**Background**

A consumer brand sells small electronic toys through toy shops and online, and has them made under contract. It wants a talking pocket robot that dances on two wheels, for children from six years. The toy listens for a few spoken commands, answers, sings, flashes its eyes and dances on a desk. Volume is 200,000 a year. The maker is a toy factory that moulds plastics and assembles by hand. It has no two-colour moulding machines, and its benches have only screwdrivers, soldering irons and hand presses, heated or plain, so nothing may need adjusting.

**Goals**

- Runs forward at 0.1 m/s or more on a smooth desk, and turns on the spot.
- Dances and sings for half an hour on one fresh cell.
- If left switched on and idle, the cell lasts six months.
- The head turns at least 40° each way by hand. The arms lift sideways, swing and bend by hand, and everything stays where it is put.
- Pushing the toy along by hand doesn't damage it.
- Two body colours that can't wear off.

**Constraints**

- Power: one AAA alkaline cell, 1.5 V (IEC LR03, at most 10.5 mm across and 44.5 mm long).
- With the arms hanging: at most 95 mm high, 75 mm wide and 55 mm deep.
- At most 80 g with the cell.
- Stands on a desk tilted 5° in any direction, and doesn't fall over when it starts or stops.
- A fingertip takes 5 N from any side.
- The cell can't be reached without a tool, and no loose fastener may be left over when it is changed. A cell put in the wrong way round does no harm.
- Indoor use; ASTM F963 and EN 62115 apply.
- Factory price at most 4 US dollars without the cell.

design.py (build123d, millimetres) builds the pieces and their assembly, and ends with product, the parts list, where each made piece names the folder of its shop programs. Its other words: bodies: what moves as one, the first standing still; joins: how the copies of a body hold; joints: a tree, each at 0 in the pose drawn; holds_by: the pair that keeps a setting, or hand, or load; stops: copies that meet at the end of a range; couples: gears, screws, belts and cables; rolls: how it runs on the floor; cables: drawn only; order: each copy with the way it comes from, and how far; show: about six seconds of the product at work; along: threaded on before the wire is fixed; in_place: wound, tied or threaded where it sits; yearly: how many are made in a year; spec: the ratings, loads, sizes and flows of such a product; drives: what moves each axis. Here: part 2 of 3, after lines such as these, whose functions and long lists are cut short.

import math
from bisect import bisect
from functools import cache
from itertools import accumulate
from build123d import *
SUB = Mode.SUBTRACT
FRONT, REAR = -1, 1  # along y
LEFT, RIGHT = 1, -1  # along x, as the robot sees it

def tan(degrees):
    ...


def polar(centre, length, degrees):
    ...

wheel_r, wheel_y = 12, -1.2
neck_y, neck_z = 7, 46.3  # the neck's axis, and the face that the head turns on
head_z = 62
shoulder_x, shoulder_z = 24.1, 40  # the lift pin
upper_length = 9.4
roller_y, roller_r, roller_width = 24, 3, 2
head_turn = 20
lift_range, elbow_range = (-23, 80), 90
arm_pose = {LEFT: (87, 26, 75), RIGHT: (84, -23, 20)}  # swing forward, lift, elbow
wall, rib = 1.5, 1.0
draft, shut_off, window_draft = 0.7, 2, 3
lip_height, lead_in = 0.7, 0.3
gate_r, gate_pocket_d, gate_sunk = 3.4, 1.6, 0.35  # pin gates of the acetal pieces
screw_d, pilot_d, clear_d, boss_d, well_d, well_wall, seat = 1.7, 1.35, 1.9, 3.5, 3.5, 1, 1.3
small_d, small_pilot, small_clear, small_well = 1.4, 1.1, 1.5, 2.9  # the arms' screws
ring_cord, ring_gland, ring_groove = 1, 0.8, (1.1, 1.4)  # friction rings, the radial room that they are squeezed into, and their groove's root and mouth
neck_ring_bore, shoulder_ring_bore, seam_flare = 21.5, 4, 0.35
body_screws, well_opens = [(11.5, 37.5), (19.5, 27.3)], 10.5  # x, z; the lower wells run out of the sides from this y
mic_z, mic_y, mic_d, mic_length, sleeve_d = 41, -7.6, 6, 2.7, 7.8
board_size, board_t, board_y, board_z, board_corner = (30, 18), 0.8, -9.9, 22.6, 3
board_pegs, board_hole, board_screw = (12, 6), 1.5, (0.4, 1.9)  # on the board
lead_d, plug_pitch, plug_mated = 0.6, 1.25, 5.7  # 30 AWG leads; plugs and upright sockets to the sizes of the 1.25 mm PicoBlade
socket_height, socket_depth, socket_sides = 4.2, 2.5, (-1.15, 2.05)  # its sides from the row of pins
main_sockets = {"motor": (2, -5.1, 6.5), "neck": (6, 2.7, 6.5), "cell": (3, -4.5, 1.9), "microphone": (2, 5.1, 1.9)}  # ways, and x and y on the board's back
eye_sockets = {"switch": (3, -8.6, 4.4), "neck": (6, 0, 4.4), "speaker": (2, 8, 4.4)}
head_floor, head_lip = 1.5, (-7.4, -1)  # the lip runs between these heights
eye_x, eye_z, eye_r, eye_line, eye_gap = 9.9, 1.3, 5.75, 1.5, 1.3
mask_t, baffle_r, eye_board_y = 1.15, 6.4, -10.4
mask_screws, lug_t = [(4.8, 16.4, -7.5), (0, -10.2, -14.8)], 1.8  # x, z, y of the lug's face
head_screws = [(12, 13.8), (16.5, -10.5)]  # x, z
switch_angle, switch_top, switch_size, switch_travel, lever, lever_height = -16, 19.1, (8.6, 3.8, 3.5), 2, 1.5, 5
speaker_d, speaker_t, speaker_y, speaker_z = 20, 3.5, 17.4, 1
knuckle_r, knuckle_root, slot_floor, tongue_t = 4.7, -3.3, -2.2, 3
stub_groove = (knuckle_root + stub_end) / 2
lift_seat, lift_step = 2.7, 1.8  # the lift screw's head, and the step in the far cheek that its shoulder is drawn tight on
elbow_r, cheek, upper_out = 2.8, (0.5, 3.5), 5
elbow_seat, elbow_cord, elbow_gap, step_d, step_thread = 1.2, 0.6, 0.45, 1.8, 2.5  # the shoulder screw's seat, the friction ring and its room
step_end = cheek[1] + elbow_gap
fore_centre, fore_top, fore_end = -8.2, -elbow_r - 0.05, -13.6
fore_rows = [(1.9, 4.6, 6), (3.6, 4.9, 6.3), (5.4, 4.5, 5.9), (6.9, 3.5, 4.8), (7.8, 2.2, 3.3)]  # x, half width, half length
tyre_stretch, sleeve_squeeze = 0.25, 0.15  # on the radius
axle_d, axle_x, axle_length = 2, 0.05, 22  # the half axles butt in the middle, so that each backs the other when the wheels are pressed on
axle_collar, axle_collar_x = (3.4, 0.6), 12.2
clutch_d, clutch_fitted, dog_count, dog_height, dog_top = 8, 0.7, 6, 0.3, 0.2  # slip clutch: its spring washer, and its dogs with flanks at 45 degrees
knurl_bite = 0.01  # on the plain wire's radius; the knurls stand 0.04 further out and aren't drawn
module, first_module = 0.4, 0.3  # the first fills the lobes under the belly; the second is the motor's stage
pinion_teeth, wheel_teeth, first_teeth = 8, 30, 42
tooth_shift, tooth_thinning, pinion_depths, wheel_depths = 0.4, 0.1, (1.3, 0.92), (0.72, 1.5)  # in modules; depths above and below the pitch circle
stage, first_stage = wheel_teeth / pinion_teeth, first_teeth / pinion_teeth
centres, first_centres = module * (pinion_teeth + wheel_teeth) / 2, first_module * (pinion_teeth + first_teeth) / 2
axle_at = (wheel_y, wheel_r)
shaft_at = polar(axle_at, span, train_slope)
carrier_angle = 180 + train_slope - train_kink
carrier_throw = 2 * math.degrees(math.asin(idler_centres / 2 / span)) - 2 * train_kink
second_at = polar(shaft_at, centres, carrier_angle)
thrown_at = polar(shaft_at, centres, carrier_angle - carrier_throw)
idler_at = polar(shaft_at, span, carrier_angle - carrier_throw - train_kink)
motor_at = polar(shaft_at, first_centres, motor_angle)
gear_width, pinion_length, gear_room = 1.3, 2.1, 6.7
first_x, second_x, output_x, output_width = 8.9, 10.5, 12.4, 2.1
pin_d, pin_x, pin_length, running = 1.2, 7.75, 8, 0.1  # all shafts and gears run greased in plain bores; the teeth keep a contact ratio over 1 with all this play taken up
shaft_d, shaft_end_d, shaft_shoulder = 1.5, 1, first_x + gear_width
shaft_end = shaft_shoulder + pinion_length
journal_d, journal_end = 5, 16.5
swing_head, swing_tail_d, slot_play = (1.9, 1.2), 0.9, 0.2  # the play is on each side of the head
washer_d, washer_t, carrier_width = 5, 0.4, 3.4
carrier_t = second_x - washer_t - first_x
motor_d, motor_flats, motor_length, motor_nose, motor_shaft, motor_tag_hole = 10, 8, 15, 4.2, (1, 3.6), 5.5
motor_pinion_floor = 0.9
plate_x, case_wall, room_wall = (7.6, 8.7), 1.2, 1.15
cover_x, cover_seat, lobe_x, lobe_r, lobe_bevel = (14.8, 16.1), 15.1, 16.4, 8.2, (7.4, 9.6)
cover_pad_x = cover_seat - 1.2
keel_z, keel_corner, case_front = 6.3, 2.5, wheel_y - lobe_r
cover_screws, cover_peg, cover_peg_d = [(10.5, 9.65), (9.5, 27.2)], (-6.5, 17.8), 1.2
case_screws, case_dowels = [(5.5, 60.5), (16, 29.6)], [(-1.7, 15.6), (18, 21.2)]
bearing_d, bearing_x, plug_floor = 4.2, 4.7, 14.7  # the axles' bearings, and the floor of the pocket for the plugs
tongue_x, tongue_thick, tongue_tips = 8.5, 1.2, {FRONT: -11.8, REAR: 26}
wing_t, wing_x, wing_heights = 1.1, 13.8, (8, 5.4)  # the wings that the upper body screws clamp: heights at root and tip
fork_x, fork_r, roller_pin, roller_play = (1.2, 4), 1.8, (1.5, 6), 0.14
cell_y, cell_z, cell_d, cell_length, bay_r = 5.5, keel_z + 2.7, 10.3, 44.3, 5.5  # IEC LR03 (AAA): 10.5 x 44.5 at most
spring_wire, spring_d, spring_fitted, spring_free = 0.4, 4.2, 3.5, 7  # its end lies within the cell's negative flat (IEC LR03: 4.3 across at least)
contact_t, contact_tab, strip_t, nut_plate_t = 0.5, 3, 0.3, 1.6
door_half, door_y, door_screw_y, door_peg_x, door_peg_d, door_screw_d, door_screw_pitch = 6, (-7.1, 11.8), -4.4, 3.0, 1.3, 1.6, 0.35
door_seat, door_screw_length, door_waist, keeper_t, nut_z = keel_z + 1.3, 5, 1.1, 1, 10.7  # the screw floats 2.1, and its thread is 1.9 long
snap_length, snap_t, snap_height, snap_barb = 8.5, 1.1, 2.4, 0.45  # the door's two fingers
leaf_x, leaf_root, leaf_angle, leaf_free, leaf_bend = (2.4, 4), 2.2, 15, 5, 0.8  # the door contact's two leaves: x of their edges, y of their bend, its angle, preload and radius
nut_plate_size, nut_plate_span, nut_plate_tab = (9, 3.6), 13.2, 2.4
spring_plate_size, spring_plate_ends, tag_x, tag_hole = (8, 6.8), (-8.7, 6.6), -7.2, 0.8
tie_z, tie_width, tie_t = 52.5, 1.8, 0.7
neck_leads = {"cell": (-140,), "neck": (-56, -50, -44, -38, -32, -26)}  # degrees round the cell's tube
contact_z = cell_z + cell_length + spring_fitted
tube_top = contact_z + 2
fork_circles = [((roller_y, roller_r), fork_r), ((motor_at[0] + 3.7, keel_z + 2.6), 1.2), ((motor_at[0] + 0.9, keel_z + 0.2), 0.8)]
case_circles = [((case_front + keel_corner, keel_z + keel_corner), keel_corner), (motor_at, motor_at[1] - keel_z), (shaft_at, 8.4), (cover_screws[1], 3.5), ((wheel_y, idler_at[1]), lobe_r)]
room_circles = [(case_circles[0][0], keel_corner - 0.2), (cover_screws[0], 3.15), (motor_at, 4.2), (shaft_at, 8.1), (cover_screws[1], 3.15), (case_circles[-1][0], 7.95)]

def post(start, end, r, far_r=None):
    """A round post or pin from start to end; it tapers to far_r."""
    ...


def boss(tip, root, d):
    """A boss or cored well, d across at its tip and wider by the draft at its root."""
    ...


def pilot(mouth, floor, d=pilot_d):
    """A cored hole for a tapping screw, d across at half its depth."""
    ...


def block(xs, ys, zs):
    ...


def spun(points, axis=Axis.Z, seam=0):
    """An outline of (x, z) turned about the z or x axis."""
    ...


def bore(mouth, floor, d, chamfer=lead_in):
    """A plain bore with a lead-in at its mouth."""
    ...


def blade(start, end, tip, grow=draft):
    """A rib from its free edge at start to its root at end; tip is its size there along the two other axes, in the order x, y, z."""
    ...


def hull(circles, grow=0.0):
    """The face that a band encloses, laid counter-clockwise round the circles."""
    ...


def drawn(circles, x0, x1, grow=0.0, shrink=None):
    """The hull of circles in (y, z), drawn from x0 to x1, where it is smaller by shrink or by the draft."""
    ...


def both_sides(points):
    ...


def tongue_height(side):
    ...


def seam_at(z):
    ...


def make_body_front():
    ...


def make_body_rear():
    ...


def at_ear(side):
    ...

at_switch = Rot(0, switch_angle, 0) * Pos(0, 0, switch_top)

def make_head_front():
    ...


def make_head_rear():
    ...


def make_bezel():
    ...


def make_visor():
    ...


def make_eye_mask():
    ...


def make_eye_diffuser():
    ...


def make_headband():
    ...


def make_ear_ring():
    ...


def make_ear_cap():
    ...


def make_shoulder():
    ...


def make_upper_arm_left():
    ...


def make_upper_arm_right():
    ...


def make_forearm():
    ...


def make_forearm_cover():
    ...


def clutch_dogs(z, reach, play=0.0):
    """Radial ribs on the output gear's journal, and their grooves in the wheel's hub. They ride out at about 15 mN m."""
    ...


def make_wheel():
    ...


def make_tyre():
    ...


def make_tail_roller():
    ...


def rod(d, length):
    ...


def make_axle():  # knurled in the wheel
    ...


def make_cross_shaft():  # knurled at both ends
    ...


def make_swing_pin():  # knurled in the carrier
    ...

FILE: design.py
# ================================================================ gears
def toothed(teeth, m=module):
    """An involute outline of 20 degrees with a tooth along +x; pinions are shifted out and wheels in."""
    shift, (above, below) = (tooth_shift, pinion_depths) if teeth == pinion_teeth else (-tooth_shift, wheel_depths)
    pitch_r = m * teeth / 2
    base, root, tip = pitch_r * math.cos(math.radians(20)), pitch_r - m * below, pitch_r + m * above
    involute = lambda r: math.tan(a := math.acos(min(base / r, 1))) - a
    thickness = m * (math.pi / 2 + 2 * shift * tan(20) - tooth_thinning)
    half = lambda r: math.degrees(thickness / 2 / pitch_r + involute(pitch_r) - involute(r))
    edges, step = [], 360 / teeth
    for k in range(teeth):
        at = lambda r, side: polar((0, 0), r, k * step + side * half(r))
        for side in (-1, 1):
            edges += [Edge.make_line(at(root, side), at(base, side)), Edge.make_three_point_arc(at(base, side), at((base + tip) / 2, side), at(tip, side))]
        edges += [Edge.make_line(at(tip, -1), at(tip, 1)), Edge.make_line(at(root, 1), polar((0, 0), root, (k + 1) * step - half(root)))]
    face = Face(Wire(edges))
    return face if face.normal_at().Z > 0 else -face


def make_motor_pinion():  # pressed home on the bore's floor
    length = motor_length / 2 + motor_shaft[1] + motor_pinion_floor - first_x
    with BuildPart() as gear:
        extrude(toothed(pinion_teeth, first_module), amount=length)
        add(bore((0, 0, length), (0, 0, motor_pinion_floor), motor_shaft[0] - 2 * knurl_bite, 0.2), mode=SUB)
    return gear.part


def make_pinion():  # pressed on with its gated face outward
    with BuildPart() as gear:
        extrude(toothed(pinion_teeth), amount=pinion_length)
        add(bore((0, 0, pinion_length), (0, 0, 0), shaft_end_d - 2 * knurl_bite, 0.12), mode=SUB)
    return gear.part


def gate_pocket():
    """Sinks the gate's vestige in a gear's back."""
    return post((gate_r, 0, -1), (gate_r, 0, gate_sunk), gate_pocket_d / 2)


def stepped_gear(wheel, length, *bores):
    with BuildPart() as gear:
        extrude(wheel, amount=gear_width)
        extrude(toothed(pinion_teeth), amount=length)
        add([*bores, gate_pocket()], mode=SUB)
    return gear.part


def make_first_gear():
    length = shaft_end - 0.1 - first_x
    return stepped_gear(toothed(first_teeth, first_module), length, bore((0, 0, 0), (0, 0, gear_width), shaft_d + 0.04), bore((0, 0, gear_width), (0, 0, length), shaft_end_d - 2 * knurl_bite, 0.12))


def make_second_gear():
    length = cover_x[0] - 0.1 - second_x
    return stepped_gear(toothed(wheel_teeth), length, bore((0, 0, 0), (0, 0, length), pin_d + running))


clutch_pocket = axle_collar_x + axle_collar[1] + clutch_fitted - output_x


def make_output_gear():
    """It is loose on the axle; the washer in its pocket presses its dogs into the wheel."""
    end = journal_end - output_x
    with BuildPart() as gear:
        extrude(toothed(wheel_teeth), amount=output_width)
        add(post((0, 0, 0), (0, 0, cover_x[0] - 0.1 - output_x), journal_d / 2 + 0.8))  # thrust collar
        add(post((0, 0, 0), (0, 0, end), journal_d / 2))
        add(clutch_dogs(end, journal_d / 2 - 0.15))
        add(post((0, 0, 0), (0, 0, clutch_pocket), clutch_d / 2 + 0.2), mode=SUB)
        add(bore((0, 0, clutch_pocket), (0, 0, end + 1), axle_d + running), mode=SUB)
    return gear.part


def make_idler_gear():
    with BuildPart() as gear:
        extrude(toothed(wheel_teeth), amount=output_width)
        add(post((0, 0, 0), (0, 0, cover_x[0] - 0.1 - output_x), 1.5))  # thrust collar
        add(bore((0, 0, 0), (0, 0, 3), pin_d + running), mode=SUB)
        add(gate_pocket(), mode=SUB)
    return gear.part


def make_carrier():
    with BuildPart() as carrier:
        with BuildSketch():
            add(hull([((0, 0), carrier_width / 2), ((centres, 0), washer_d / 2)]))
        extrude(amount=carrier_t)
        add(bore((0, 0, 0), (0, 0, carrier_t), shaft_d + running), mode=SUB)
        add(bore((centres, 0, carrier_t), (centres, 0, 0), swing_tail_d - 2 * knurl_bite, 0.06), mode=SUB)
    return carrier.part


# ================================================================ chassis (drawn as the left half)
def along_x(at, x0, x1, r, far_r=None):
    return post((x0, *at), (x1, *at), r, far_r)


def boss_x(at, tip, root, d):
    return boss((tip, *at), (root, *at), d)


def lobe(rims):
    """The bulge round an output gear, from its (x, radius)."""
    return Pos(0, *axle_at) * spun([(rims[0][0], 0), *rims, (rims[-1][0], 0)], Axis.X)


def door_opening():
    return blade((door_half + 0.1, sum(door_y) / 2, keel_z), (-1, sum(door_y) / 2, keel_z), (door_y[1] - door_y[0] + 0.2, 2 * case_wall + 0.6))


def bore_x(at, mouth, floor, d, chamfer=lead_in):
    return bore((mouth, *at), (floor, *at), d, chamfer)


def plug_pocket():
    """Open to the front and the top, for the main board's plugs and the slack of the cell's plus lead."""
    y, z = cell_y - bay_r - case_wall - 6.2, plug_floor + 10
    return blade((plate_x[0], y, z), (-1, y, z), (11.4, 19.4), grow=window_draft)


def lead_slot():
    """Lets the cell's plus lead up through the pocket's floor."""
    return blade((3.8, door_screw_y - 0.6, plug_floor - 0.6), (-1, door_screw_y - 0.6, plug_floor - 0.6), (1.6, 2.4))


def contact_window(x0=0, x1=9):
    return block((x0, x1), (cell_y - contact_tab / 2 - 0.1, cell_y + contact_tab / 2 + 0.1), (contact_z - 0.4, contact_z + contact_t + 0.05))


def wing():
    """It lies between the body's upper bosses, and the screw passes through its slot."""
    (x, z), y, root = body_screws[0], neck_y - wing_t / 2, bay_r + 0.5
    ends = [Wire.make_rect(wing_t + 2 * (x - at) * tan(draft), height, Plane.YZ.offset(at)).translate((0, y, z)) for at, height in zip((root, wing_x), wing_heights)]
    return Solid.make_loft(ends, ruled=True) - blade((x - clear_d / 2, y, z), (wing_x + 1, y, z), (4, clear_d))


def make_chassis(side):
    inner, outer = plate_x
    pin_at = second_at if side == LEFT else idler_at
    stand_x = (second_x if side == LEFT else output_x) - 0.1
    nut_at, back_wall = (door_screw_y, nut_z + nut_plate_t / 2), cell_y + bay_r + case_wall / 2
    bosses = [boss_x(pin_at, pin_x - rib - 0.1, outer, 5.4 if side == LEFT else 3.4), *(boss_x(at, 0, outer, 3) for at in case_dowels)]
    with BuildPart() as centre:  # the room between the halves, with the cell's bay, the motor's cradle and the seat for the nut plate
        add(drawn(case_circles, -1, inner, -case_wall))
        y, z = cell_y - bay_r - 6.1, plug_floor - case_wall + 12.1
        add(blade((0, y, z), (outer, y, z), (12, 24)), mode=SUB)  # the bay's front wall and the floor of the plugs' pocket
        for low, high in ((cell_z + 0.3, shaft_at[1] - 1.4), (shaft_at[1] + 1.4, 37)):  # the cross shaft runs through the bay's back wall
            add(blade((0, back_wall, (low + high) / 2), (outer, back_wall, (low + high) / 2), (case_wall - 0.15, high - low)), mode=SUB)
        for y in (cell_y - 2.6, cell_y + 2.6):
            add(blade((bay_r - 0.6, y, cell_z + 14), (outer, y, cell_z + 14), (rib, 25)), mode=SUB)
        add(blade((bearing_x, nut_at[0], nut_at[1] + 0.3), (outer, nut_at[0], nut_at[1] + 0.3), (nut_plate_tab + 2.4, nut_plate_t + 2.9)), mode=SUB)
        for end in (FRONT, REAR):
            y = motor_at[0] + end * (motor_flats / 2 + 0.12 + 0.8)
            add(blade((3, y, motor_at[1]), (outer, y, motor_at[1]), (1.6, 3)), mode=SUB)
        add([boss_x(axle_at, bearing_x, outer, bearing_d), boss_x(shaft_at, inner - rib, outer, 3.5), *bosses], mode=SUB)
    with BuildPart() as gears:  # the gear room
        add(drawn(room_circles, lobe_x + 1, outer, -room_wall))
        add(lobe([(outer, lobe_r - 2.8), (lobe_bevel[1] + 0.5, lobe_r - room_wall - 0.1), (lobe_x + 1, lobe_r - room_wall)]))
        add(boss_x(axle_at, second_x - 0.3, inner, bearing_d), mode=SUB)
        add(boss_x(pin_at, stand_x, inner, 3.2) - boss_x(shaft_at if side == LEFT else thrown_at, outer - 0.5, lobe_x, 2 * gear_room - (0.1 if side == LEFT else 0.4)), mode=SUB)
        add(boss_x(shaft_at, first_x - 0.1, inner, 3.2), mode=SUB)
        for (y, z), outward in zip(cover_screws, (-1, 1)):  # bosses, joined to the wall
            add(drawn([((y, z), boss_d / 2 + 0.05), ((y, z + outward * 1.5), boss_d / 2 - 0.2)], inner, cover_pad_x), mode=SUB)
        add(drawn([(cover_peg, 1.2), ((cover_peg[0] - 1.4, cover_peg[1]), 1.1)], inner, cover_x[0]), mode=SUB)
    with BuildPart() as fork:
        add(drawn(fork_circles, *fork_x))
        fillet(fork.faces().sort_by(Axis.X)[-1].edges(), 0.7)
    with BuildPart() as half:
        add(drawn(case_circles, 0, outer))
        add(drawn(room_circles, inner, lobe_x))
        add(lobe([(lobe_bevel[0], wheel_r - keel_z + 0.3), (lobe_bevel[1], lobe_r), (lobe_x, lobe_r - 0.1)]))
        add(Pos(0, cell_y) * spun([(0, 24), (bay_r + case_wall, 24), (bay_r + case_wall, tube_top - 0.1), (0, tube_top + 0.1)], seam=180) & block((0, 9), (-5, 15), (0, 70)))  # cell tube
        for end, y in tongue_tips.items():
            z = tongue_height(end) + tongue_thick / 2
            add(blade((tongue_x, y - end * 1.6, z), (0, y - end * 1.6, z), (3.2, tongue_thick - 0.2)))
        add([fork.part, wing()])
        for at in case_screws:
            add(boss_x(at, seat if side == LEFT else 5.6, 0, clear_d + 2 * rib + 0.2))
        add(blade((rib + 0.3, case_screws[1][0] - 1.4, case_screws[1][1] - 2.6), (0, case_screws[1][0] - 1.4, case_screws[1][1] - 2.6), (3.6, 3.6)))
        add(centre.part, mode=SUB)
        add(gears.part, mode=SUB)
        add(along_x(cover_peg, cover_x[0] - 0.5, cover_x[1] - lead_in, cover_peg_d / 2))  # with the gear pin, this peg locates the cover
        add(along_x(cover_peg, cover_x[1] - lead_in, cover_x[1], cover_peg_d / 2, cover_peg_d / 2 - 0.15))
        add(Pos(0, cell_y) * spun([(0, 20), (bay_r, 20), (bay_r, contact_z + contact_t + 0.05), (0, contact_z + contact_t + 0.2)], seam=180), mode=SUB)
        add([door_opening(), contact_window()], mode=SUB)
        add(plug_pocket() - bosses, mode=SUB)
        add(lead_slot(), mode=SUB)
        add(blade((nut_plate_span / 2 + 0.1, *nut_at), (bearing_x - 0.5, *nut_at), (nut_plate_tab + 0.1, nut_plate_t + 0.04), grow=window_draft), mode=SUB)
        add(bore_x(axle_at, second_x - 0.3, bearing_x - 0.5, axle_d + running), mode=SUB)
        add(bore_x(pin_at, stand_x, pin_x - 0.05, pin_d + 0.02, 0.06), mode=SUB)
        add(bore_x(shaft_at, *(first_x - 0.1, inner - rib)[::side], shaft_d + running), mode=SUB)  # the shaft goes in from the left
        add(bore_x(motor_at, inner, outer + 0.05, motor_nose + 0.06 if side == LEFT else motor_tag_hole), mode=SUB)
        add(bore_x((roller_y, roller_r), fork_x[0], roller_pin[1] / 2 + 0.05, roller_pin[0] + 0.06), mode=SUB)
        for at in cover_screws:
            add(pilot((cover_pad_x + 0.1, *at), (outer - 0.2, *at)), mode=SUB)
        for at in case_screws:
            add(along_x(at, -1, 2, clear_d / 2) if side == LEFT else pilot((-0.1, *at), (5.7, *at)), mode=SUB)
        if side == RIGHT:  # the motor's leads leave the gear room through a notch
            add(blade((outer + 0.8, motor_at[0] + 3.6, motor_at[1] + 0.8), (lobe_x + 1, motor_at[0] + 3.6, motor_at[1] + 0.8), (4, 2.4)), mode=SUB)
        for at in case_dowels:  # tapered pegs on the left half, holes in the right
            if side == LEFT:
                add(along_x(at, -1.3, 0.5, 0.5, 0.65))
            else:
                add(bore_x(at, 0, 1.6, 1.3, 0.15), mode=SUB)
        if side == RIGHT:
            mirror(about=Plane.YZ, mode=Mode.REPLACE)
    return half.part


def make_chassis_left():
    return make_chassis(LEFT)


def make_chassis_right():
    return make_chassis(RIGHT)


def swing_slot():
    """The swing pin's head runs clear of the slot's sides, and its ends stop the carrier."""
    short, r = math.degrees(slot_play / centres), swing_head[0] / 2 + slot_play
    with BuildPart() as slot:
        with BuildSketch(Plane.XZ):
            with Locations((centres, 0)):
                Polygon((r + lead_in, 0), (r, lead_in), (r, 2), (-r, 2), (-r, lead_in), (-r - lead_in, 0), align=None)
        revolve(axis=Axis.Z, revolution_arc=carrier_throw - 2 * short)
        for end in (polar((0, 0), centres, 0), polar((0, 0), centres, carrier_throw - 2 * short)):
            add(bore((*end, 0), (*end, 2), 2 * r + 0.004))
    return Plane.YZ.offset(cover_x[0]).location * Pos(*shaft_at) * Rot(0, 0, carrier_angle - carrier_throw + short) * slot.part


def make_gear_cover(side):
    inner, outer = cover_x
    pin_at = second_at if side == LEFT else idler_at
    seats = [[((y, z), boss_d / 2), ((y, z + outward * 3), boss_d / 2 + 0.2)] for (y, z), outward in zip(cover_screws, (-1, 1))]
    with BuildPart() as cover:
        with BuildSketch(Plane.YZ.offset(inner)) as outline:
            add(hull(room_circles, -room_wall - 0.1))
            with Locations(axle_at):
                Circle(lobe_r - room_wall - 0.15)
        extrude(amount=outer - inner)
        under = extrude(outline.sketch, amount=cover_pad_x - inner, mode=Mode.PRIVATE)
        for circles in seats:  # sunk seats keep the screws' heads off the wheel
            add(drawn(circles, inner, cover_pad_x, 1.1, shrink=0) & under)
            add(drawn(circles, cover_seat, outer + 1, shrink=0), mode=SUB)
        add(boss_x(axle_at, journal_end - 0.1, outer, journal_d + 2))
        add(boss_x(pin_at, pin_x + pin_length + rib, outer, 3))
        for at in cover_screws:
            add(along_x(at, inner - 2, outer, clear_d / 2), mode=SUB)
        add(bore_x(axle_at, inner, lobe_x + 1, journal_d + running), mode=SUB)
        add(bore_x(pin_at, inner, pin_x + pin_length + 0.05, pin_d + 0.03), mode=SUB)
        add(bore_x(cover_peg, inner, outer + 1, cover_peg_d + 0.06, 0.15), mode=SUB)
        if side == RIGHT:
            add(swing_slot(), mode=SUB)
            mirror(about=Plane.YZ, mode=Mode.REPLACE)
    return cover.part


def make_gear_cover_left():
    return make_gear_cover(LEFT)


def make_gear_cover_right():
    return make_gear_cover(RIGHT)


# ================================================================ cell door and contacts
strip_z, strip_size = cell_z - strip_t, (10.2, 3.8)
stake_head = (1.9, 0.6)  # square; the gap of 4.1 lies between the widest plus nub (3.8) and the narrowest minus contact (4.3) of an LR03
leaf_tip = 0.8
leaf_slope = (nut_z - cell_z - (2 * leaf_bend + strip_t) * (1 - math.cos(math.radians(leaf_angle)))) / math.sin(math.radians(leaf_angle))  # its length between the bends


def snap_barbs():
    """They lie over the chassis' floor, and keep the door shut against its springs until the screw is in."""
    z = keel_z + case_wall + 0.05
    section = [(door_half - 0.5, z), (door_half, z), (door_half + snap_barb, z + snap_barb), (door_half, keel_z + snap_height), (door_half - 0.5, keel_z + snap_height)]
    return [Solid.extrude(Face(Wire.make_polygon([(side * x, door_y[0] + 0.7, z) for x, z in section])), (0, 1.6, 0)) for side in (LEFT, RIGHT)]


def make_battery_door(staked=True):
    at_screw = lambda z: (0, door_screw_y, z)
    with BuildPart() as door:
        with BuildSketch(Plane.XY.offset(keel_z)):
            with Locations((0, sum(door_y) / 2)):
                RectangleRounded(2 * door_half, door_y[1] - door_y[0], 0.6)
            with Locations(*both_sides([(door_half - snap_t - 0.5, door_y[0])])):  # slits that free the fingers
                SlotOverall(2 * snap_length, 1, rotation=90, mode=SUB)
        extrude(amount=case_wall)
        for side in (LEFT, RIGHT):
            add(block((side * (door_half - snap_t), side * door_half), (door_y[0] + 0.6, door_y[0] + snap_length + 1), (keel_z + 0.5, keel_z + snap_height)))
        add(snap_barbs())
        add(post(at_screw(keel_z + 0.5), at_screw(door_seat + keeper_t), door_screw_y - door_y[0] - 0.1))
        add(boss(at_screw(nut_z), at_screw(door_seat), 3.8))  # the screw draws this tower against the nut plate
        add(block((-0.6, 0.6), (door_screw_y, cell_y), (keel_z + 0.5, strip_z)))
        add(block((-door_peg_x - 1.2, door_peg_x + 1.2), (cell_y - 0.9, cell_y + 0.9), (keel_z + 0.5, strip_z)))
        add(block((-2.5, 2.5), (door_y[1] - 1.2, door_y[1] + 1.3), (keel_z + case_wall + 0.1, keel_z + case_wall + 1.2)))  # hook
        add(block((-2.5, 2.5), (door_y[1] - 1.2, door_y[1]), (keel_z + 0.5, keel_z + case_wall + 1.2)))
        for side in (LEFT, RIGHT):  # staked pegs hold the strip, and keep a reversed cell off it
            at = lambda z: (side * door_peg_x, cell_y, z)
            if staked:
                half = stake_head[0] / 2
                add([post(at(strip_z - 0.5), at(cell_z), door_peg_d / 2),
                     block((side * (door_peg_x - half), side * (door_peg_x + half)), (cell_y - half, cell_y + half), (cell_z, cell_z + stake_head[1]))])
            else:
                add(post(at(strip_z - 0.5), at(cell_z + stake_head[1] * (stake_head[0] / door_peg_d) ** 2 * 4 / math.pi), door_peg_d / 2))
        add(post(at_screw(keel_z - 1), at_screw(door_seat), 1.7), mode=SUB)
        add(post(at_screw(keel_z), at_screw(nut_z), door_screw_d / 2), mode=SUB)  # the keeper, tapped so that the thread passes it only when pulled and turned
        add(post(at_screw(door_seat + keeper_t), at_screw(nut_z + 1), door_screw_d / 2 + 0.1), mode=SUB)  # the screw's thread draws back into this pocket
    return door.part


def strip_outline(reach):
    """A bar under the cell, and its two leaves laid flat as far as y = reach."""
    with BuildSketch() as outline:
        with Locations((0, cell_y)):
            RectangleRounded(*strip_size, 0.4)
        with Locations(*both_sides([(sum(leaf_x) / 2, (cell_y + reach) / 2)])):
            Rectangle(leaf_x[1] - leaf_x[0], cell_y - reach)
        fillet([corner for corner in outline.vertices() if abs(corner.X) < leaf_x[1] + 0.1 and reach + 0.1 < corner.Y < cell_y], 0.3)
        with Locations(*both_sides([(door_peg_x, cell_y)])):
            Circle(door_peg_d / 2 + 0.05, mode=SUB)
    return outline.sketch


def make_door_contact():
    """Each leaf presses on the nut plate with about 1 N."""
    with BuildPart() as strip:
        extrude(strip_outline(leaf_root), amount=strip_t)
        for x in (leaf_x[0], -leaf_x[1]):
            with BuildSketch(Plane.YZ.offset(x)):
                with BuildLine():
                    rise = JernArc((leaf_root, strip_t / 2), (-1, 0), leaf_bend + strip_t / 2, -leaf_angle)
                    slope = Line(rise @ 1, rise @ 1 + rise % 1 * leaf_slope)
                    crest = JernArc(slope @ 1, slope % 1, leaf_bend + strip_t / 2, 2 * leaf_angle)
                    Line(crest @ 1, crest @ 1 + crest % 1 * leaf_tip)
                trace(line_width=strip_t)
            extrude(amount=leaf_x[1] - leaf_x[0], dir=(1, 0, 0))
    return strip.part


def make_nut_plate():
    with BuildPart() as plate:
        with BuildSketch():
            RectangleRounded(*nut_plate_size, 0.5)
            RectangleRounded(nut_plate_span, nut_plate_tab, 0.8)
            Circle(door_screw_d / 2, mode=SUB)
        extrude(amount=nut_plate_t)
    return plate.part


def make_spring_plate():
    """Only its solder tag stands out of the tube, on the side away from the neck's leads."""
    with BuildPart() as plate:
        with BuildSketch() as outline:
            Rectangle(*spring_plate_size)
            with Locations((sum(spring_plate_ends) / 2, 0)):
                Rectangle(spring_plate_ends[1] - spring_plate_ends[0], contact_tab)
            fillet(outline.vertices(), contact_t)
            with Locations((tag_x, 0)):
                Circle(tag_hole / 2, mode=SUB)
        extrude(amount=contact_t)
    return plate.part


def make_cell_spring():  # drawn as the room that its coils fill
    with BuildPart() as spring:
        with BuildSketch():
            Circle(spring_d / 2)
            Circle(spring_d / 2 - spring_wire, mode=SUB)
        extrude(amount=spring_fitted)
    return spring.part


# ================================================================ boards and microphone sleeve
def make_main_board():
    with BuildPart() as board:
        with BuildSketch():
            RectangleRounded(*board_size, board_corner)
            with Locations(*both_sides([board_pegs]), board_screw):
                Circle(board_hole / 2, mode=SUB)
        extrude(amount=board_t)
    return board.part


eye_board_size = (2 * (eye_x + baffle_r + 0.6), 2 * (baffle_r + 0.6))


def make_eye_board():
    with BuildPart() as board:
        with BuildSketch():
            SlotOverall(*eye_board_size)
            Circle(clear_d / 2, mode=SUB)
        extrude(amount=board_t)
    return board.part


def make_microphone_sleeve():
    with BuildPart() as sleeve:
        add(spun([(1.5, 0), (sleeve_d / 2 - 0.3, 0), (sleeve_d / 2, 0.3), (sleeve_d / 2, 0.9 + mic_length), (mic_d / 2 - sleeve_squeeze, 0.9 + mic_length), (mic_d / 2 - sleeve_squeeze, 0.9), (1.5, 0.9)]))
    return sleeve.part


# ================================================================ bought parts
def make_screw(d, length, tapping=True, blunt=False):
    head_r, height = (0.95 * d, 0.83 * d) if tapping else (d, 0.8 * d)
    tip = [(0.38 * d, -length), (d / 2, 0.12 * d - length)] if blunt else [(0.1 * d, -length), (d / 2, 0.8 * d - length)]
    with BuildPart() as screw:
        add(spun([(0, -length), *tip, (d / 2, 0), (head_r, 0), (head_r, 0.55 * height), (0.65 * d, height), (0, height)]))
        with BuildSketch(Plane.XY.offset(height)):
            Rectangle(d, 0.22 * d)
            Rectangle(0.22 * d, d)
        extrude(amount=-0.5 * height, mode=SUB)
    return screw.part


def make_stepped_screw(step):
    """Its shoulder, step long, is drawn tight on the forearm or the knuckle, so that moving the joint can't loosen it."""
    with BuildPart() as screw:
        add(make_screw(small_d, step + step_thread, blunt=True))
        Cylinder(step_d / 2, step, align=(Align.CENTER, Align.CENTER, Align.MAX))
    return screw.part


def make_door_screw():
    """Its waist slides in the door's keeper, so that its thread can draw right back from the nut plate and still stay in the door."""
    with BuildPart() as screw:
        add(make_screw(door_screw_d, door_screw_length, tapping=False, blunt=True))
        add(spun([(door_waist / 2, 0), (door_screw_d, 0), (door_screw_d, door_seat - nut_z), (door_waist / 2, door_seat - nut_z)]), mode=SUB)
    return screw.part


def make_ring(bore, cord=ring_cord):
    with BuildPart() as ring:
        Torus((bore + cord) / 2, cord / 2)
    return ring.part


def make_wave_washer(inside, outside, fitted):  # bowed, and drawn as the room that it fills
    with BuildPart() as washer:
        with BuildSketch():
            Circle(outside / 2)
            Circle(inside / 2, mode=SUB)
        extrude(amount=fitted)
    return washer.part


def plug_body(ways, grip=0.0):
    """The end of a plug that lies in its socket, wider by its grip; a rib keys it."""
    half, (near, far), floor = (ways + 0.5) * plug_pitch / 2 + grip, socket_sides, socket_height - socket_depth
    return block((-half, half), (near + 0.4 - grip, far - 0.8 + grip), (floor, socket_height)) + block((-0.3, 0.3), (0, far - 0.35), (floor, socket_height))


def make_socket(ways):  # its pins aren't drawn
    half = (ways - 1) * plug_pitch / 2 + 1.5
    with BuildPart() as socket:
        add(block((-half, half), socket_sides, (0, socket_height)))
        add(plug_body(ways), mode=SUB)
    return socket.part


def make_plug(ways):
    half = (ways - 1) * plug_pitch / 2 + 1.5
    with BuildPart() as plug:
        add(plug_body(ways, 0.02))
        add(block((-half, half), socket_sides, (socket_height, plug_mated)))
    return plug.part


def make_motor():
    with BuildPart() as motor:
        with BuildSketch():
            Circle(motor_d / 2)
            Rectangle(motor_flats, motor_d, mode=Mode.INTERSECT)
        extrude(amount=-motor_length)
        add(post((0, 0, 0), (0, 0, 1), motor_nose / 2))
        for end in (-1, 1):  # solder tags
            add(block((-0.6, 0.6), (end * 1.4, end * 1.7), (-motor_length, -motor_length - 1.6)))
        add(post((0, 0, 2), (0, 0, 1 - motor_length), motor_shaft[0] / 2 + 0.02), mode=SUB)
        add(post((0, 0, -1.5), (0, 0, 3 - motor_length), 3.1), mode=SUB)
    return motor.part


def make_motor_rotor():
    with BuildPart() as rotor:
        add(post((0, 0, 1.1 - motor_length), (0, 0, motor_shaft[1]), motor_shaft[0] / 2))
        add(post((0, 0, -1.6), (0, 0, 3.1 - motor_length), 2.9))
    return rotor.part


def make_cell():
    with BuildPart() as cell:
        add(spun([(0, 0), (4.75, 0), (cell_d / 2, 0.5), (cell_d / 2, cell_length - 1.7), (4.75, cell_length - 1.2), (1.85, cell_length - 1.2), (1.85, cell_length), (0, cell_length)]))
    return cell.part


def make_switch():
    length, width, height = switch_size
    with BuildPart() as switch:
        Box(length, width, height, align=(Align.CENTER, Align.CENTER, Align.MAX))
        with Locations(*((x, 0, -height) for x in (-2.5, 0, 2.5))):
            Box(0.6, 0.4, 2.5, align=(Align.CENTER, Align.CENTER, Align.MAX))
        with Locations((0, 0, -0.4)):
            Box(3 + switch_travel, 2.7, 1.3, align=(Align.CENTER, Align.CENTER, Align.MAX), mode=SUB)
        Box(lever + switch_travel + 0.2, lever + 0.1, 1, mode=SUB)
    return switch.part


def make_switch_lever():
    with BuildPart() as slider:
        with Locations((0, 0, -0.45)):
            Box(3, 2.6, 1.2, align=(Align.CENTER, Align.CENTER, Align.MAX))
            Box(lever, lever, lever_height + 0.45, align=(Align.CENTER, Align.CENTER, Align.MIN))
        with Locations((0, 0, lever_height)):
            Box(0.5, 3, 0.5, rotation=(0, 45, 0), mode=SUB)
    return slider.part


def make_speaker():
    with BuildPart() as speaker:
        add(spun([(0, -0.9), (4, -0.5), (speaker_d / 2 - 1.2, -0.6), (speaker_d / 2 - 1.2, 0), (speaker_d / 2, 0), (speaker_d / 2, -1.8), (6, -2.4), (6, -speaker_t), (0, -speaker_t)]))
        for x in (-2, 2):  # solder tags
            add(block((x - 0.8, x + 0.8), (6.6, 8.2), (-1.5, -2.7)))
    return speaker.part


def beside_tube(degrees):
    return polar((0, cell_y), bay_r + case_wall + lead_d / 2 + 0.05, degrees)


def make_cable_tie():
    tube = ((0, cell_y), bay_r + case_wall + 0.01)
    leads = {name: [(beside_tube(degrees), lead_d / 2 + 0.05) for degrees in angles] for name, angles in neck_leads.items()}
    circles = [tube, *leads["cell"], tube, *leads["neck"]]
    with BuildPart() as tie:
        with BuildSketch():
            add(hull(circles, tie_t))
            with Locations((-2, cell_y + tube[1] + 0.9)):  # its lock
                Rectangle(2.8, 2.6, rotation=16)
            add(hull(circles), mode=SUB)
        extrude(amount=tie_width)
    return tie.part


def make_microphone():
    with BuildPart() as microphone:
        Cylinder(mic_d / 2, mic_length, align=(Align.CENTER, Align.CENTER, Align.MIN))
        with Locations((1, 0, mic_length), (-1, 0, mic_length)):
            Cylinder(0.6, 0.6)
    return microphone.part


# ================================================================ places
def meshed(phase, at, teeth, other_at, other_teeth):
    """The angle at which a gear at other_at meshes with one at `at` that stands at phase."""
    way = math.degrees(math.atan2(other_at[1] - at[1], other_at[0] - at[0]))
    return way + 180 + 180 / other_teeth - (phase - way) * teeth / other_teeth


def on_axis(at, x, side=LEFT, phase=0.0):
    """A place on an axis along x; the piece's z points outward."""
    return Pos(side * x, *at) * Rot(phase, 0, 0) * Plane((0, 0, 0), x_dir=(0, 1, 0), z_dir=(side, 0, 0)).location


def facing(at, way):
    return Plane(at, x_dir=(1, 0, 0) if abs(way[0]) < 0.5 else (0, 1, 0), z_dir=way).location


first_phase = meshed(0, motor_at, pinion_teeth, shaft_at, first_teeth)
second_phase = meshed(first_phase, shaft_at, pinion_teeth, second_at, wheel_teeth)
output_phase = meshed(second_phase, second_at, pinion_teeth, axle_at, wheel_teeth)
idler_phase = meshed(output_phase, axle_at, wheel_teeth, idler_at, wheel_teeth)
SIDES = (LEFT, RIGHT)
at_head = Pos(0, neck_y, head_z) * Rot(0, 0, head_turn)
swung = {side: Pos(0, neck_y, shoulder_z) * Rot(-arm_pose[side][0], 0, 0) for side in SIDES}
at_knuckle = {side: swung[side] * Rot(0, 90 - 90 * side, 0) * Pos(shoulder_x, 0, 0) for side in SIDES}
at_upper = {side: swung[side] * Rot(0, 0, 90 - 90 * side) * Pos(shoulder_x, 0, 0) * Rot(0, -arm_pose[side][1], 0) for side in SIDES}
at_fore = {side: at_upper[side] * Pos(0, 0, -upper_length) * Rot(-side * arm_pose[side][2], 0, 0) for side in SIDES}
BACK, AHEAD = (0, 1, 0), (0, -1, 0)
on_main = {name: facing((x, board_y, board_z + y), BACK) for name, (_, x, y) in main_sockets.items()}
on_eyes = {name: at_head * facing((x, eye_board_y + board_t, eye_z + y), BACK) for name, (_, x, y) in eye_sockets.items()}
sockets = {ways: [places[name] for table, places in ((main_sockets, on_main), (eye_sockets, on_eyes)) for name in table if table[name][0] == ways] for ways in (2, 3, 6)}

if __name__ == "__main__":
    screw, lift_screw, arm_screw = make_screw(screw_d, 6), make_stepped_screw(lift_seat + lift_step), make_screw(small_d, 4)
    elbow_screw, elbow_ring = make_stepped_screw(step_end - elbow_seat), make_ring(step_d, elbow_cord)
    ear_ring, ear_cap, shoulder, forearm, forearm_cover, shoulder_ring = make_ear_ring(), make_ear_cap(), make_shoulder(), make_forearm(), make_forearm_cover(), make_ring(shoulder_ring_bore)
    wheel, tyre, axle, second_gear, output_gear, gear_pin = make_wheel(), make_tyre(), make_axle(), make_second_gear(), make_output_gear(), rod(pin_d, pin_length)
    clutch_washer, socket, plug = make_wave_washer(axle_d + 0.2, clutch_d, clutch_fitted), {ways: make_socket(ways) for ways in sockets}, {ways: make_plug(ways) for ways in sockets}
    assembly = Compound(children=[
        Location() * make_body_front(),  # Body front-1
        Location() * make_body_rear(),  # Body rear-1

        *[facing((x, seam_at(z) + seat, z), BACK) * screw for x, z in both_sides(body_screws)],  # Body screw
        Location() * make_chassis_left(),  # Chassis left-1
        Location() * make_chassis_right(),  # Chassis right-1
        *[on_axis(at, seat) * screw for at in case_screws],  # Chassis screw
        Location() * make_gear_cover_left(),  # Gear cover left-1
        Location() * make_gear_cover_right(),  # Gear cover right-1
        *[on_axis(at, cover_seat, side) * screw for side in SIDES for at in cover_screws],  # Gear cover screw
        on_axis(motor_at, motor_length / 2) * make_motor(),  # Motor-1
        on_axis(motor_at, motor_length / 2) * make_motor_rotor(),  # Motor rotor-1
        on_axis(motor_at, -motor_length / 2 - motor_shaft[1] - motor_pinion_floor, RIGHT) * make_motor_pinion(),  # Motor pinion-1
        on_axis(shaft_at, -shaft_end, LEFT, first_phase) * make_pinion(),  # Pinion-1
        on_axis(shaft_at, 0) * make_cross_shaft(),  # Cross shaft-1
        on_axis(shaft_at, first_x, LEFT, first_phase) * make_first_gear(),  # First gear-1
        *[on_axis(second_at, second_x, side, second_phase) * second_gear for side in SIDES],  # Second gear
        on_axis(shaft_at, first_x, RIGHT, carrier_angle) * make_carrier(),  # Carrier-1
        on_axis(second_at, first_x, RIGHT) * make_swing_pin(),  # Swing pin-1
        on_axis(second_at, second_x - washer_t, RIGHT) * make_wave_washer(pin_d + 0.1, washer_d, washer_t),  # Wave washer-1
        on_axis(idler_at, output_x, RIGHT, idler_phase) * make_idler_gear(),  # Idler gear-1
        *[on_axis(at, pin_x, side) * gear_pin for at, side in ((second_at, LEFT), (idler_at, RIGHT))],  # Gear pin
        *[on_axis(axle_at, output_x, side, output_phase) * output_gear for side in SIDES],  # Output gear
        *[on_axis(axle_at, axle_x, side) * axle for side in SIDES],  # Axle
        *[on_axis(axle_at, axle_collar_x + axle_collar[1], side) * clutch_washer for side in SIDES],  # Clutch washer
        *[on_axis(axle_at, 0, side, output_phase) * wheel for side in SIDES],  # Wheel
        *[on_axis(axle_at, 0, side) * tyre for side in SIDES],  # Tyre
        on_axis((roller_y, roller_r), 0) * make_tail_roller(),  # Tail roller-1
        on_axis((roller_y, roller_r), -roller_pin[1] / 2) * rod(*roller_pin),  # Roller pin-1
        facing((0, cell_y, cell_z + cell_length), (0, 0, -1)) * make_cell(),  # Cell-1
        Pos(0, cell_y, cell_z + cell_length) * make_cell_spring(),  # Cell spring-1
        Pos(0, cell_y, contact_z) * make_spring_plate(),  # Spring plate-1
        Pos(0, door_screw_y, nut_z) * make_nut_plate(),  # Nut plate-1
        Location() * make_battery_door(),  # Battery door-1
        Pos(0, 0, strip_z) * make_door_contact(),  # Door contact-1
        facing((0, door_screw_y, door_seat), (0, 0, -1)) * make_door_screw(),  # Door screw-1
        facing((0, board_y, board_z), AHEAD) * make_main_board(),  # Main board-1
        facing((board_screw[0], board_y, board_z + board_screw[1]), BACK) * arm_screw,  # Board screw-1
        *[place * socket[2] for place in sockets[2]],  # Two-way socket
        *[place * socket[3] for place in sockets[3]],  # Three-way socket
        *[place * socket[6] for place in sockets[6]],  # Six-way socket
        *[place * plug[2] for place in sockets[2]],  # Two-way plug
        *[place * plug[3] for place in sockets[3]],  # Three-way plug
        *[place * plug[6] for place in sockets[6]],  # Six-way plug
        facing((0, mic_y, mic_z), BACK) * make_microphone_sleeve(),  # Microphone sleeve-1
        facing((0, mic_y + 0.9, mic_z), BACK) * make_microphone(),  # Microphone-1
        Pos(0, neck_y, neck_z + head_floor / 2) * make_ring(neck_ring_bore),  # Neck ring-1
        Pos(0, 0, tie_z) * make_cable_tie(),  # Cable tie-1
        at_head * make_head_front(),  # Head front-1
        at_head * make_head_rear(),  # Head rear-1
        *[at_head * facing((x, seat, z), BACK) * screw for x, z in both_sides(head_screws)],  # Head screw
        at_head * make_bezel(),  # Bezel-1
        at_head * make_visor(),  # Visor-1
        at_head * make_eye_mask(),  # Eye mask-1
        at_head * make_eye_diffuser(),  # Eye diffuser-1
        at_head * facing((0, eye_board_y + board_t, eye_z), AHEAD) * make_eye_board(),  # Eye board-1
        *[at_head * facing(at, BACK) * screw for at in [(x, y + lug_t, z) for x, z, y in mask_screws] + [(0, eye_board_y + board_t, eye_z)]],  # Eye screw
        at_head * make_headband(),  # Headband-1
        *[at_head * at_ear(side) * ear_ring for side in SIDES],  # Ear ring
        *[at_head * at_ear(side) * ear_cap for side in SIDES],  # Ear cap
        at_head * at_switch * make_switch(),  # Switch-1
        at_head * at_switch * Pos(-switch_travel / 2, 0, 0) * make_switch_lever(),  # Switch lever-1
        at_head * facing((0, speaker_y, speaker_z), BACK) * make_speaker(),  # Speaker-1
        *[at_knuckle[side] * shoulder for side in SIDES],  # Shoulder
        *[at_knuckle[side] * facing((stub_groove, 0, 0), (1, 0, 0)) * shoulder_ring for side in SIDES],  # Shoulder ring
        *[at_knuckle[side] * facing((0, -lift_seat, 0), AHEAD) * lift_screw for side in SIDES],  # Shoulder screw
        *[at_knuckle[side] * facing((0, tongue_t / 2 - elbow_gap / 2, 0), BACK) * elbow_ring for side in SIDES],  # Lift ring
        at_upper[LEFT] * make_upper_arm_left(),  # Upper arm left-1
        at_upper[RIGHT] * make_upper_arm_right(),  # Upper arm right-1
        *[at_fore[side] * forearm for side in SIDES],  # Forearm
        *[at_fore[side] * facing((elbow_seat, 0, 0), (-1, 0, 0)) * elbow_screw for side in SIDES],  # Elbow screw
        *[at_fore[side] * facing((step_end - elbow_gap / 2, 0, 0), (1, 0, 0)) * elbow_ring for side in SIDES],  # Elbow ring
        *[at_fore[side] * forearm_cover for side in SIDES],  # Forearm cover
        *[at_fore[side] * facing((fore_rows[0][0] + 1.2, 0, fore_centre), (-1, 0, 0)) * arm_screw for side in SIDES],  # Forearm screw
    ])


# ================================================================ product
def point(place, at=(0, 0, 0)):
    return [round(v, 4) for v in (place * Pos(*at)).position]


def way(place, direction):
    return [round(v, 5) for v in (place * Pos(*direction)).position - place.position]


def copies(name, count):
    return [f"{name}-{k + 1}" for k in range(count)]


def put(names, source, travel, **more):
    return {"put": names if isinstance(names, list) else [names], "from": list(source), "travel": travel, **more}


def each(names, part):
    return [name.format(part) for name in names]


def group(name, first, *steps):
    return {"group": name, "steps": [{"put": first if isinstance(first, list) else [first]}, *steps]}


def made(name, material, finish, **more):
    return {name: {"folder": name.lower().replace(" ", "_"), "material": material, "finish": finish, **more}}


def axis_x(name, body, at, x, on="frame", **more):
    return {"name": name, "type": "hinge", "on": on, "moves": body, "at": [x, *at], "axis": [1, 0, 0], **more}


PINK, GREY, WHITE, POM = "#f4c4da plastic", "#77777c plastic", "white plastic", "acetal (POM)"
PLUS_X, MINUS_X, UP, DOWN = (1, 0, 0), (-1, 0, 0), (0, 0, 1), (0, 0, -1)
HEAD_BACK, HEAD_AHEAD = way(at_head, BACK), way(at_head, AHEAD)
NAMED = ((1, LEFT, "left"), (2, RIGHT, "right"))
MOTOR = "M20 brushed DC motor with knurled shaft, 8 x 10 x 15, 1.5 V, 7000 rpm at 0.13 mN m, 0.25 A"
SWITCH = "slide switch SS12D00, 0.5 A"
WAYS = {2: "Two-way", 3: "Three-way", 6: "Six-way"}
MAIN_PLUGS, EYE_PLUGS = ("Two-way {}-1", "Two-way {}-2", "Three-way {}-1", "Six-way {}-1"), ("Two-way {}-3", "Three-way {}-2", "Six-way {}-2")
wheel_rpm = 7000 / first_stage / stage ** 2  # 95 rpm, 0.12 m/s: a dead stop needs 0.16 m/s to topple it

arm_joints, arm_groups, arm_steps = [], [], []
for k, side, hand in NAMED:
    _, lift, bend = arm_pose[side]
    upper = f"Upper arm {hand}-1"
    arm_joints += [
        {"name": f"{hand} shoulder swing", "type": "hinge", "on": "frame", "moves": f"{hand} shoulder", "at": [side * (shoulder_x + knuckle_root - 1), neck_y, shoulder_z], "axis": [-1, 0, 0],
         "holds_by": [f"Shoulder ring-{k}", "Body front-1"], "after": {f"{hand} shoulder lift": max(5 - lift, 0)}},  # all round, once the arm stands clear of the body
        {"name": f"{hand} shoulder lift", "type": "hinge", "on": f"{hand} shoulder", "moves": f"{hand} upper arm", "at": point(at_upper[side]), "axis": way(at_upper[side], AHEAD),
         "range": [end - lift for end in lift_range], "holds_by": [f"Lift ring-{k}", f"Shoulder-{k}"]},
        {"name": f"{hand} elbow", "type": "hinge", "on": f"{hand} upper arm", "moves": f"{hand} forearm", "at": point(at_fore[side], (cheek[1], 0, 0)), "axis": way(at_fore[side], (-side, 0, 0)),
         "range": [-bend, elbow_range - bend], "holds_by": [f"Elbow ring-{k}", upper]}]
    inward = way(at_fore[side], MINUS_X)
    arm_groups += [group(f"{hand} arm", f"Forearm-{k}", put(f"Forearm cover-{k}", inward, 6), put(f"Forearm screw-{k}", inward, 8),
                         put(f"Elbow ring-{k}", inward, 6), put(upper, inward, 8), put(f"Elbow screw-{k}", inward, 8),
                         put(f"Lift ring-{k}", way(at_knuckle[side], BACK), 6)),
                   group(f"{hand} shoulder", f"Shoulder-{k}", put(f"Shoulder ring-{k}", (-side, 0, 0), 5))]
    arm_steps += [put(f"@{hand} arm", (side, 0, 0), 16), put(f"Shoulder screw-{k}", way(at_knuckle[side], AHEAD), 12)]


def lead(colour, *stations):
    """A lead through stations (body, point, direction); where none is given, the direction is the mean of the ways in and out."""
    spots = [Vector(station[1]) for station in stations]
    ways = [Vector(station[2]) if len(station) > 2 else (spots[k] - spots[k - 1]).normalized() + (spots[k + 1] - spots[k]).normalized() for k, station in enumerate(stations)]
    through = [[station[0], [round(v, 2) for v in spot], [round(v, 3) for v in heading.normalized()]] for station, spot, heading in zip(stations, spots, ways)]
    return {"d": lead_d, "finish": f"{colour} plastic", "through": through}


def frame(*at, heading=None):
    return ("frame", at, heading) if heading else ("frame", at)


def in_head(*at, heading=None, place=Location()):
    return ("head", point(at_head * place, at), way(at_head * place, heading)) if heading else ("head", point(at_head * place, at))


def pin_place(table, name, k):
    """x and y on its board of a socket's pin k."""
    ways, x, y = table[name]
    return x + (k - (ways + 1) / 2) * plug_pitch, y


def main_plug(name, k):
    x, y = pin_place(main_sockets, name, k)
    return frame(x, board_y + plug_mated, board_z + y, heading=BACK)


def eye_plug(name, k, heading=BACK):
    x, y = pin_place(eye_sockets, name, k)
    return in_head(x, eye_board_y + board_t + plug_mated, eye_z + y, heading=heading)


def up_the_neck(degrees, top=tube_top + 0.7):
    """Beside the cell's tube, through the collar and the tie."""
    return [frame(*beside_tube(degrees), z, heading=UP) for z in (43, top)]


# Supply: one LR03 cell, 1.5 V; 0.5 A dancing and singing, 1 A with the motor stalled. Plus: door contact, nut plate, red lead, plug BT1, fuse F1 (1 A). Minus: black lead, spring plate, spring.
# Cell rail, 1.5 V: H-bridge Q1 to Q4 and the motor (0.25 A running, up to 0.7 A stalled; yellow and blue leads, plug M1), and boost converter U2 (up to 0.3 A in; it runs on down to 0.35 V).
# 3.3 V rail from U2, 0.1 A: speech chip U1, which works the bridge, drives the speaker from both ends (50 mA; white pair), lights the eyes (25 mA; green and black) and hears the microphone (plug MK1).
# The crown switch (orange pair) carries 3 uA to U2's enable pin: off, the 3.3 V rail is cut, and resistors shut the bridge. A six-way loom joins the boards; switch and speaker plug into the eye board.
# When idle, U1 drops the microphone's bias and sleeps, and the cell gives under 0.2 mA; two seconds with the switch off start it anew.
# There is no brake, encoder or stop button: moves are timed, and U1 runs the motor up and down over 0.5 s, which keeps the stop straight. Leads have slack to be plugged in with the shells open.
motor_tag_x = -motor_length / 2 - 1.3
cables = [
    lead("red", main_plug("cell", 1), frame(-5.6, -2, 22.2, heading=(0.1, 0, -1)), frame(-1, -3.6, 18.6, heading=PLUS_X), frame(4.4, -3.6, 18.6, heading=PLUS_X), frame(6.6, -5.8, 18, heading=(0, -1, -0.3)),
         frame(4.4, -8, 17.3, heading=MINUS_X), frame(-0.5, -6.8, 17.2, heading=(-1, 0.5, 0)), frame(-3, -5, 14.2, heading=DOWN), frame(-3, -5, nut_z + nut_plate_t, heading=DOWN)),
    lead("black", main_plug("cell", 2), frame(-3.9, -1.85, 27.2, heading=UP), frame(-3.7, -1.8, 33, heading=UP), *up_the_neck(*neck_leads["cell"], tie_z + tie_width + 1),
         frame(-6.6, 1.8, 61.5, heading=(-0.3, 0.3, 1)), frame(-8.8, 4.8, 64.5, heading=(-0.6, 1, 0)), frame(-10, 7.6, 61.5, heading=DOWN), frame(tag_x - 0.3, cell_y, contact_z + contact_t + 0.2, heading=(0.7, -0.6, -1))),
    *[lead(colour, main_plug("motor", k), frame(pin_place(main_sockets, "motor", k)[0] - 0.3, -2.2, 31.3, heading=(-0.3, 0, 1)), frame(x + 2.7, -0.4 + 0.5 * tag, 33.9 + 0.3 * tag, heading=(-1, 0.8, -0.1)), frame(x, 4.8, 33.1, heading=BACK),
           frame(x + 0.4, 11, 33.1, heading=(0.2, 1, 0)), frame(-1, 15 - 0.5 * tag, 36.5, heading=(1, 0.1, 0.2)), frame(2 + 0.5 * tag, 18.2, 36.3, heading=(0, 1, -0.3)), frame(-3, 21.5 + 0.5 * tag, 33.3, heading=(-1, 0.1, -0.7)),
           frame(x, motor_at[0] + 5.8, 22, heading=DOWN), frame(x, motor_at[0] + 6, motor_at[1] + 4.1, heading=DOWN),
           frame(x, motor_at[0] + 3.2, motor_at[1] + 0.8, heading=(0.3, -1, tag * 0.1 - 0.2)), frame(motor_tag_x, motor_at[0] + 0.4, motor_at[1] + tag * 1.55, heading=(1, -0.8, tag * 0.7)))
      for k, tag, colour, x in ((1, -1, "blue", -12), (2, 1, "yellow", -10.8))],
    *[lead(colour, main_plug("microphone", k), frame(x - 0.9, y, 26.8, heading=(0.5, 0, 1)), frame(x, y - 0.3, 31.6, heading=(0, -0.2, 1)), frame(3.4 + 0.6 * tag, -3.7, 34.6 + 0.3 * tag, heading=(-1, 0.1, 0.6)),
           frame(tag, -2.6, 38.2, heading=(-0.3, 0.1, 1)), frame(tag, mic_y + mic_length + 1.3, mic_z, heading=(0, -0.7, 1)))
      for k, tag, colour, x, y in ((1, -1, "black", 6.5, -2), (2, 1, "red", 7.15, -2.1))],
    *[lead(colour, main_plug("neck", k), frame(pin_place(main_sockets, "neck", k)[0], -2.2, 31.2, heading=UP), frame(beside_tube(degrees)[0] - 0.3, beside_tube(degrees)[1] - 1.1, 38.5), *up_the_neck(degrees),
           in_head(1.2 * x + 8, 2.5 + 0.3 * x, 2.2, heading=(0, 1, 0.2)), in_head(x + 5, 9.5, 6, heading=(-0.4, 0, 1)), in_head(x + 1.5, 5, 9, heading=(-0.3, -1, -0.2)), eye_plug("neck", k, AHEAD))
      for k, (colour, degrees) in enumerate(zip(("orange", "orange", "black", "green", "white", "white"), neck_leads["neck"]), 1) for x in [pin_place(eye_sockets, "neck", k)[0]]],
    *[lead("orange", eye_plug("switch", k), in_head(x - 9, 3, 6.5), in_head(x - 6.5, 4.2, 10), in_head(x, 0, -switch_size[2] - 2.4, heading=(0.3, -1, 0.3), place=at_switch)) for k, x in ((2, 0), (3, 2.5))],
    *[lead("white", eye_plug("speaker", k), in_head(12 + 0.6 * tag, -0.5, 6 - 0.4 * tag, heading=(1, 0.5, 0)), in_head(16.5 + 0.5 * tag, 4, 2.5, heading=(0, 0.8, -1)), in_head(11, 9 + 0.5 * tag, -4.5, heading=(-1, 0.2, -0.4)),
           in_head(2 * tag, speaker_y - 2.7, speaker_z - 7.4, heading=(-0.4, 1, 0))) for k, tag in ((1, -1), (2, 1))],
]

product = {
    "name": "RC-01 talking and dancing pocket robot toy",
    "yearly": 200000,
    "pieces": {
        **{k: v for name in ("Body front", "Body rear", "Head front", "Head rear", "Chassis left", "Chassis right", "Gear cover left", "Gear cover right",
                             "Shoulder", "Upper arm left", "Upper arm right", "Forearm", "Forearm cover", "Wheel", "Ear cap") for k, v in made(name, "ABS", PINK).items()},
        **{k: v for name in ("Bezel", "Headband", "Ear ring") for k, v in made(name, "ABS", GREY).items()},
        **{k: v for name in ("Pinion", "First gear", "Second gear", "Output gear", "Idler gear", "Carrier", "Tail roller") for k, v in made(name, POM, WHITE).items()},
        **{k: v for name in ("Cross shaft", "Swing pin") for k, v in made(name, "cold-heading steel C10C", "nickel").items()},
        **made("Motor pinion", "PA6", WHITE),
        **made("Axle", "bolt steel 23MnB4", "nickel"),
        **made("Spring plate", "brass C260", "nickel"),
        **made("Door contact", "phosphor bronze", "nickel", flexible=True),
        **made("Battery door", "ABS", PINK, threads=[{"male": False, "d": door_screw_d, "pitch": door_screw_pitch, "from": [0, door_screw_y, door_seat], "to": [0, door_screw_y, door_seat + keeper_t]}]),
        **made("Nut plate", "brass C260", "nickel", threads=[{"male": False, "d": door_screw_d, "pitch": door_screw_pitch, "from": [0, 0, 0], "to": [0, 0, nut_plate_t]}]),
        **made("Visor", "PC", "#202024 smoked clear"),
        **made("Eye mask", "ABS", "black plastic"),
        **made("Eye diffuser", "PS", "#8fd0ff plastic"),
        **made("Tyre", "TPE", "black rubber"),
        **made("Microphone sleeve", "TPE", "black rubber"),
        **made("Cell spring", "spring steel", "nickel"),
        **made("Main board", "FR4", "green"),
        **made("Eye board", "FR4", "green"),
        **{name: {"bought": "TAPPING 1.7x6"} for name in ("Body screw", "Chassis screw", "Gear cover screw", "Head screw", "Eye screw")},
        "Shoulder screw": {"bought": "shoulder tapping screw 1.4 x 2.5, shoulder 1.8 x 4.5", "material": "steel", "finish": "nickel", "grams": 0.16,
                           "threads": [{"male": True, "d": small_d, "pitch": -0.45, "from": [0, 0, -lift_seat - lift_step], "to": [0, 0, -lift_seat - lift_step - step_thread]}]},
        "Elbow screw": {"bought": "shoulder tapping screw 1.4 x 2.5, shoulder 1.8 x 2.75", "material": "steel", "finish": "nickel", "grams": 0.12,
                        "threads": [{"male": True, "d": small_d, "pitch": -0.45, "from": [0, 0, elbow_seat - step_end], "to": [0, 0, elbow_seat - step_end - step_thread]}]},
        **{name: {"bought": "TAPPING 1.4x4"} for name in ("Forearm screw", "Board screw")},
        "Door screw": {"bought": "captive pan head screw M1.6 x 5, waisted", "material": "steel", "finish": "nickel", "grams": 0.11,
                       "threads": [{"male": True, "d": door_screw_d, "pitch": door_screw_pitch, "from": [0, 0, door_seat - nut_z], "to": [0, 0, -door_screw_length]}]},
        "Gear pin": {"bought": "ISO2338 1.2x8"},
        "Roller pin": {"bought": "ISO2338 1.5x6"},
        "Shoulder ring": {"bought": "ORING 4x1", "material": "silicone"},  # 50 Shore A, greased: about 10 mN m
        "Elbow ring": {"bought": "ORING 1.8x0.6", "material": "silicone"},  # about 3 mN m
        "Lift ring": {"bought": "ORING 1.8x0.6", "material": "silicone"},  # about 3 mN m
        "Neck ring": {"bought": "ORING 21.5x1", "material": "silicone"},  # about 80 mN m
        "Cell": {"bought": "CELL AAA", "grams": 11.5},
        "Cable tie": {"bought": "miniature cable tie 1.8 x 71", "material": "PA6", "finish": "white plastic", "grams": 0.08},
        "Wave washer": {"bought": "single-wave spring washer 1.3 x 5, 0.06 thick, 0.7 high when free", "material": "stainless spring steel 301", "finish": "stainless steel", "grams": 0.01},  # 1.5 N
        "Clutch washer": {"bought": "single-wave spring washer 2.2 x 8, 0.1 thick, 1.05 high when free", "material": "stainless spring steel 301", "finish": "stainless steel", "grams": 0.04},  # 3.2 N
        **{f"{word} {part}": {"bought": f"1.25 mm connector, {kind}, {ways} ways, keyed, 1 A", "material": "PA6", "finish": "#ece6d4 plastic", "grams": round(0.02 * (ways + 1), 2)}
           for ways, word in WAYS.items() for part, kind in (("socket", "upright socket with tinned pins"), ("plug", "plug with crimp terminals"))},
        "Motor": {"bought": MOTOR, "material": "steel", "finish": "zinc steel", "grams": 3.3},
        "Motor rotor": {"bought": MOTOR, "material": "steel", "finish": "steel", "grams": 1.4},
        "Switch": {"bought": SWITCH, "material": "steel", "finish": "nickel", "grams": 0.25},
        "Switch lever": {"bought": SWITCH, "material": POM, "finish": "black plastic", "grams": 0.04},
        "Speaker": {"bought": "speaker 20 mm, 32 ohm, 0.25 W", "material": "steel", "finish": "zinc steel", "grams": 2.4},
        "Microphone": {"bought": "electret microphone 6 x 2.7, 2 V, 0.5 mA", "material": "aluminium", "finish": "aluminium", "grams": 0.2},
    },
    "bodies": {
        "frame": ["Body front-1"],
        "head": ["Head front-1", "Head rear-1", *copies("Head screw", 4), "Bezel-1", "Visor-1", "Eye mask-1", "Eye diffuser-1", "Eye board-1", *copies("Eye screw", 3),
                 "Headband-1", *copies("Ear ring", 2), *copies("Ear cap", 2), "Switch-1", "Speaker-1", *each(EYE_PLUGS, "socket"), *each(EYE_PLUGS, "plug")],
        "switch lever": ["Switch lever-1"],
        "rotor": ["Motor rotor-1", "Motor pinion-1"],
        "cross shaft": ["Cross shaft-1", "First gear-1", "Pinion-1"],
        "second gear": ["Second gear-1"],
        "carrier": ["Carrier-1", "Swing pin-1", "Wave washer-1"],
        "swing gear": ["Second gear-2"],
        "idler": ["Idler gear-1"],
        "tail roller": ["Tail roller-1"],
        **{f"{hand} wheel": [f"{name}-{k}" for name in ("Axle", "Clutch washer", "Output gear", "Wheel", "Tyre")] for k, _, hand in NAMED},
        **{f"{hand} shoulder": [f"{name}-{k}" for name in ("Shoulder", "Shoulder ring", "Shoulder screw")] for k, _, hand in NAMED},
        **{f"{hand} upper arm": [f"Upper arm {hand}-1", f"Lift ring-{k}"] for k, _, hand in NAMED},
        **{f"{hand} forearm": [f"{name}-{k}" for name in ("Forearm", "Forearm cover", "Forearm screw", "Elbow screw", "Elbow ring")] for k, _, hand in NAMED},
    },
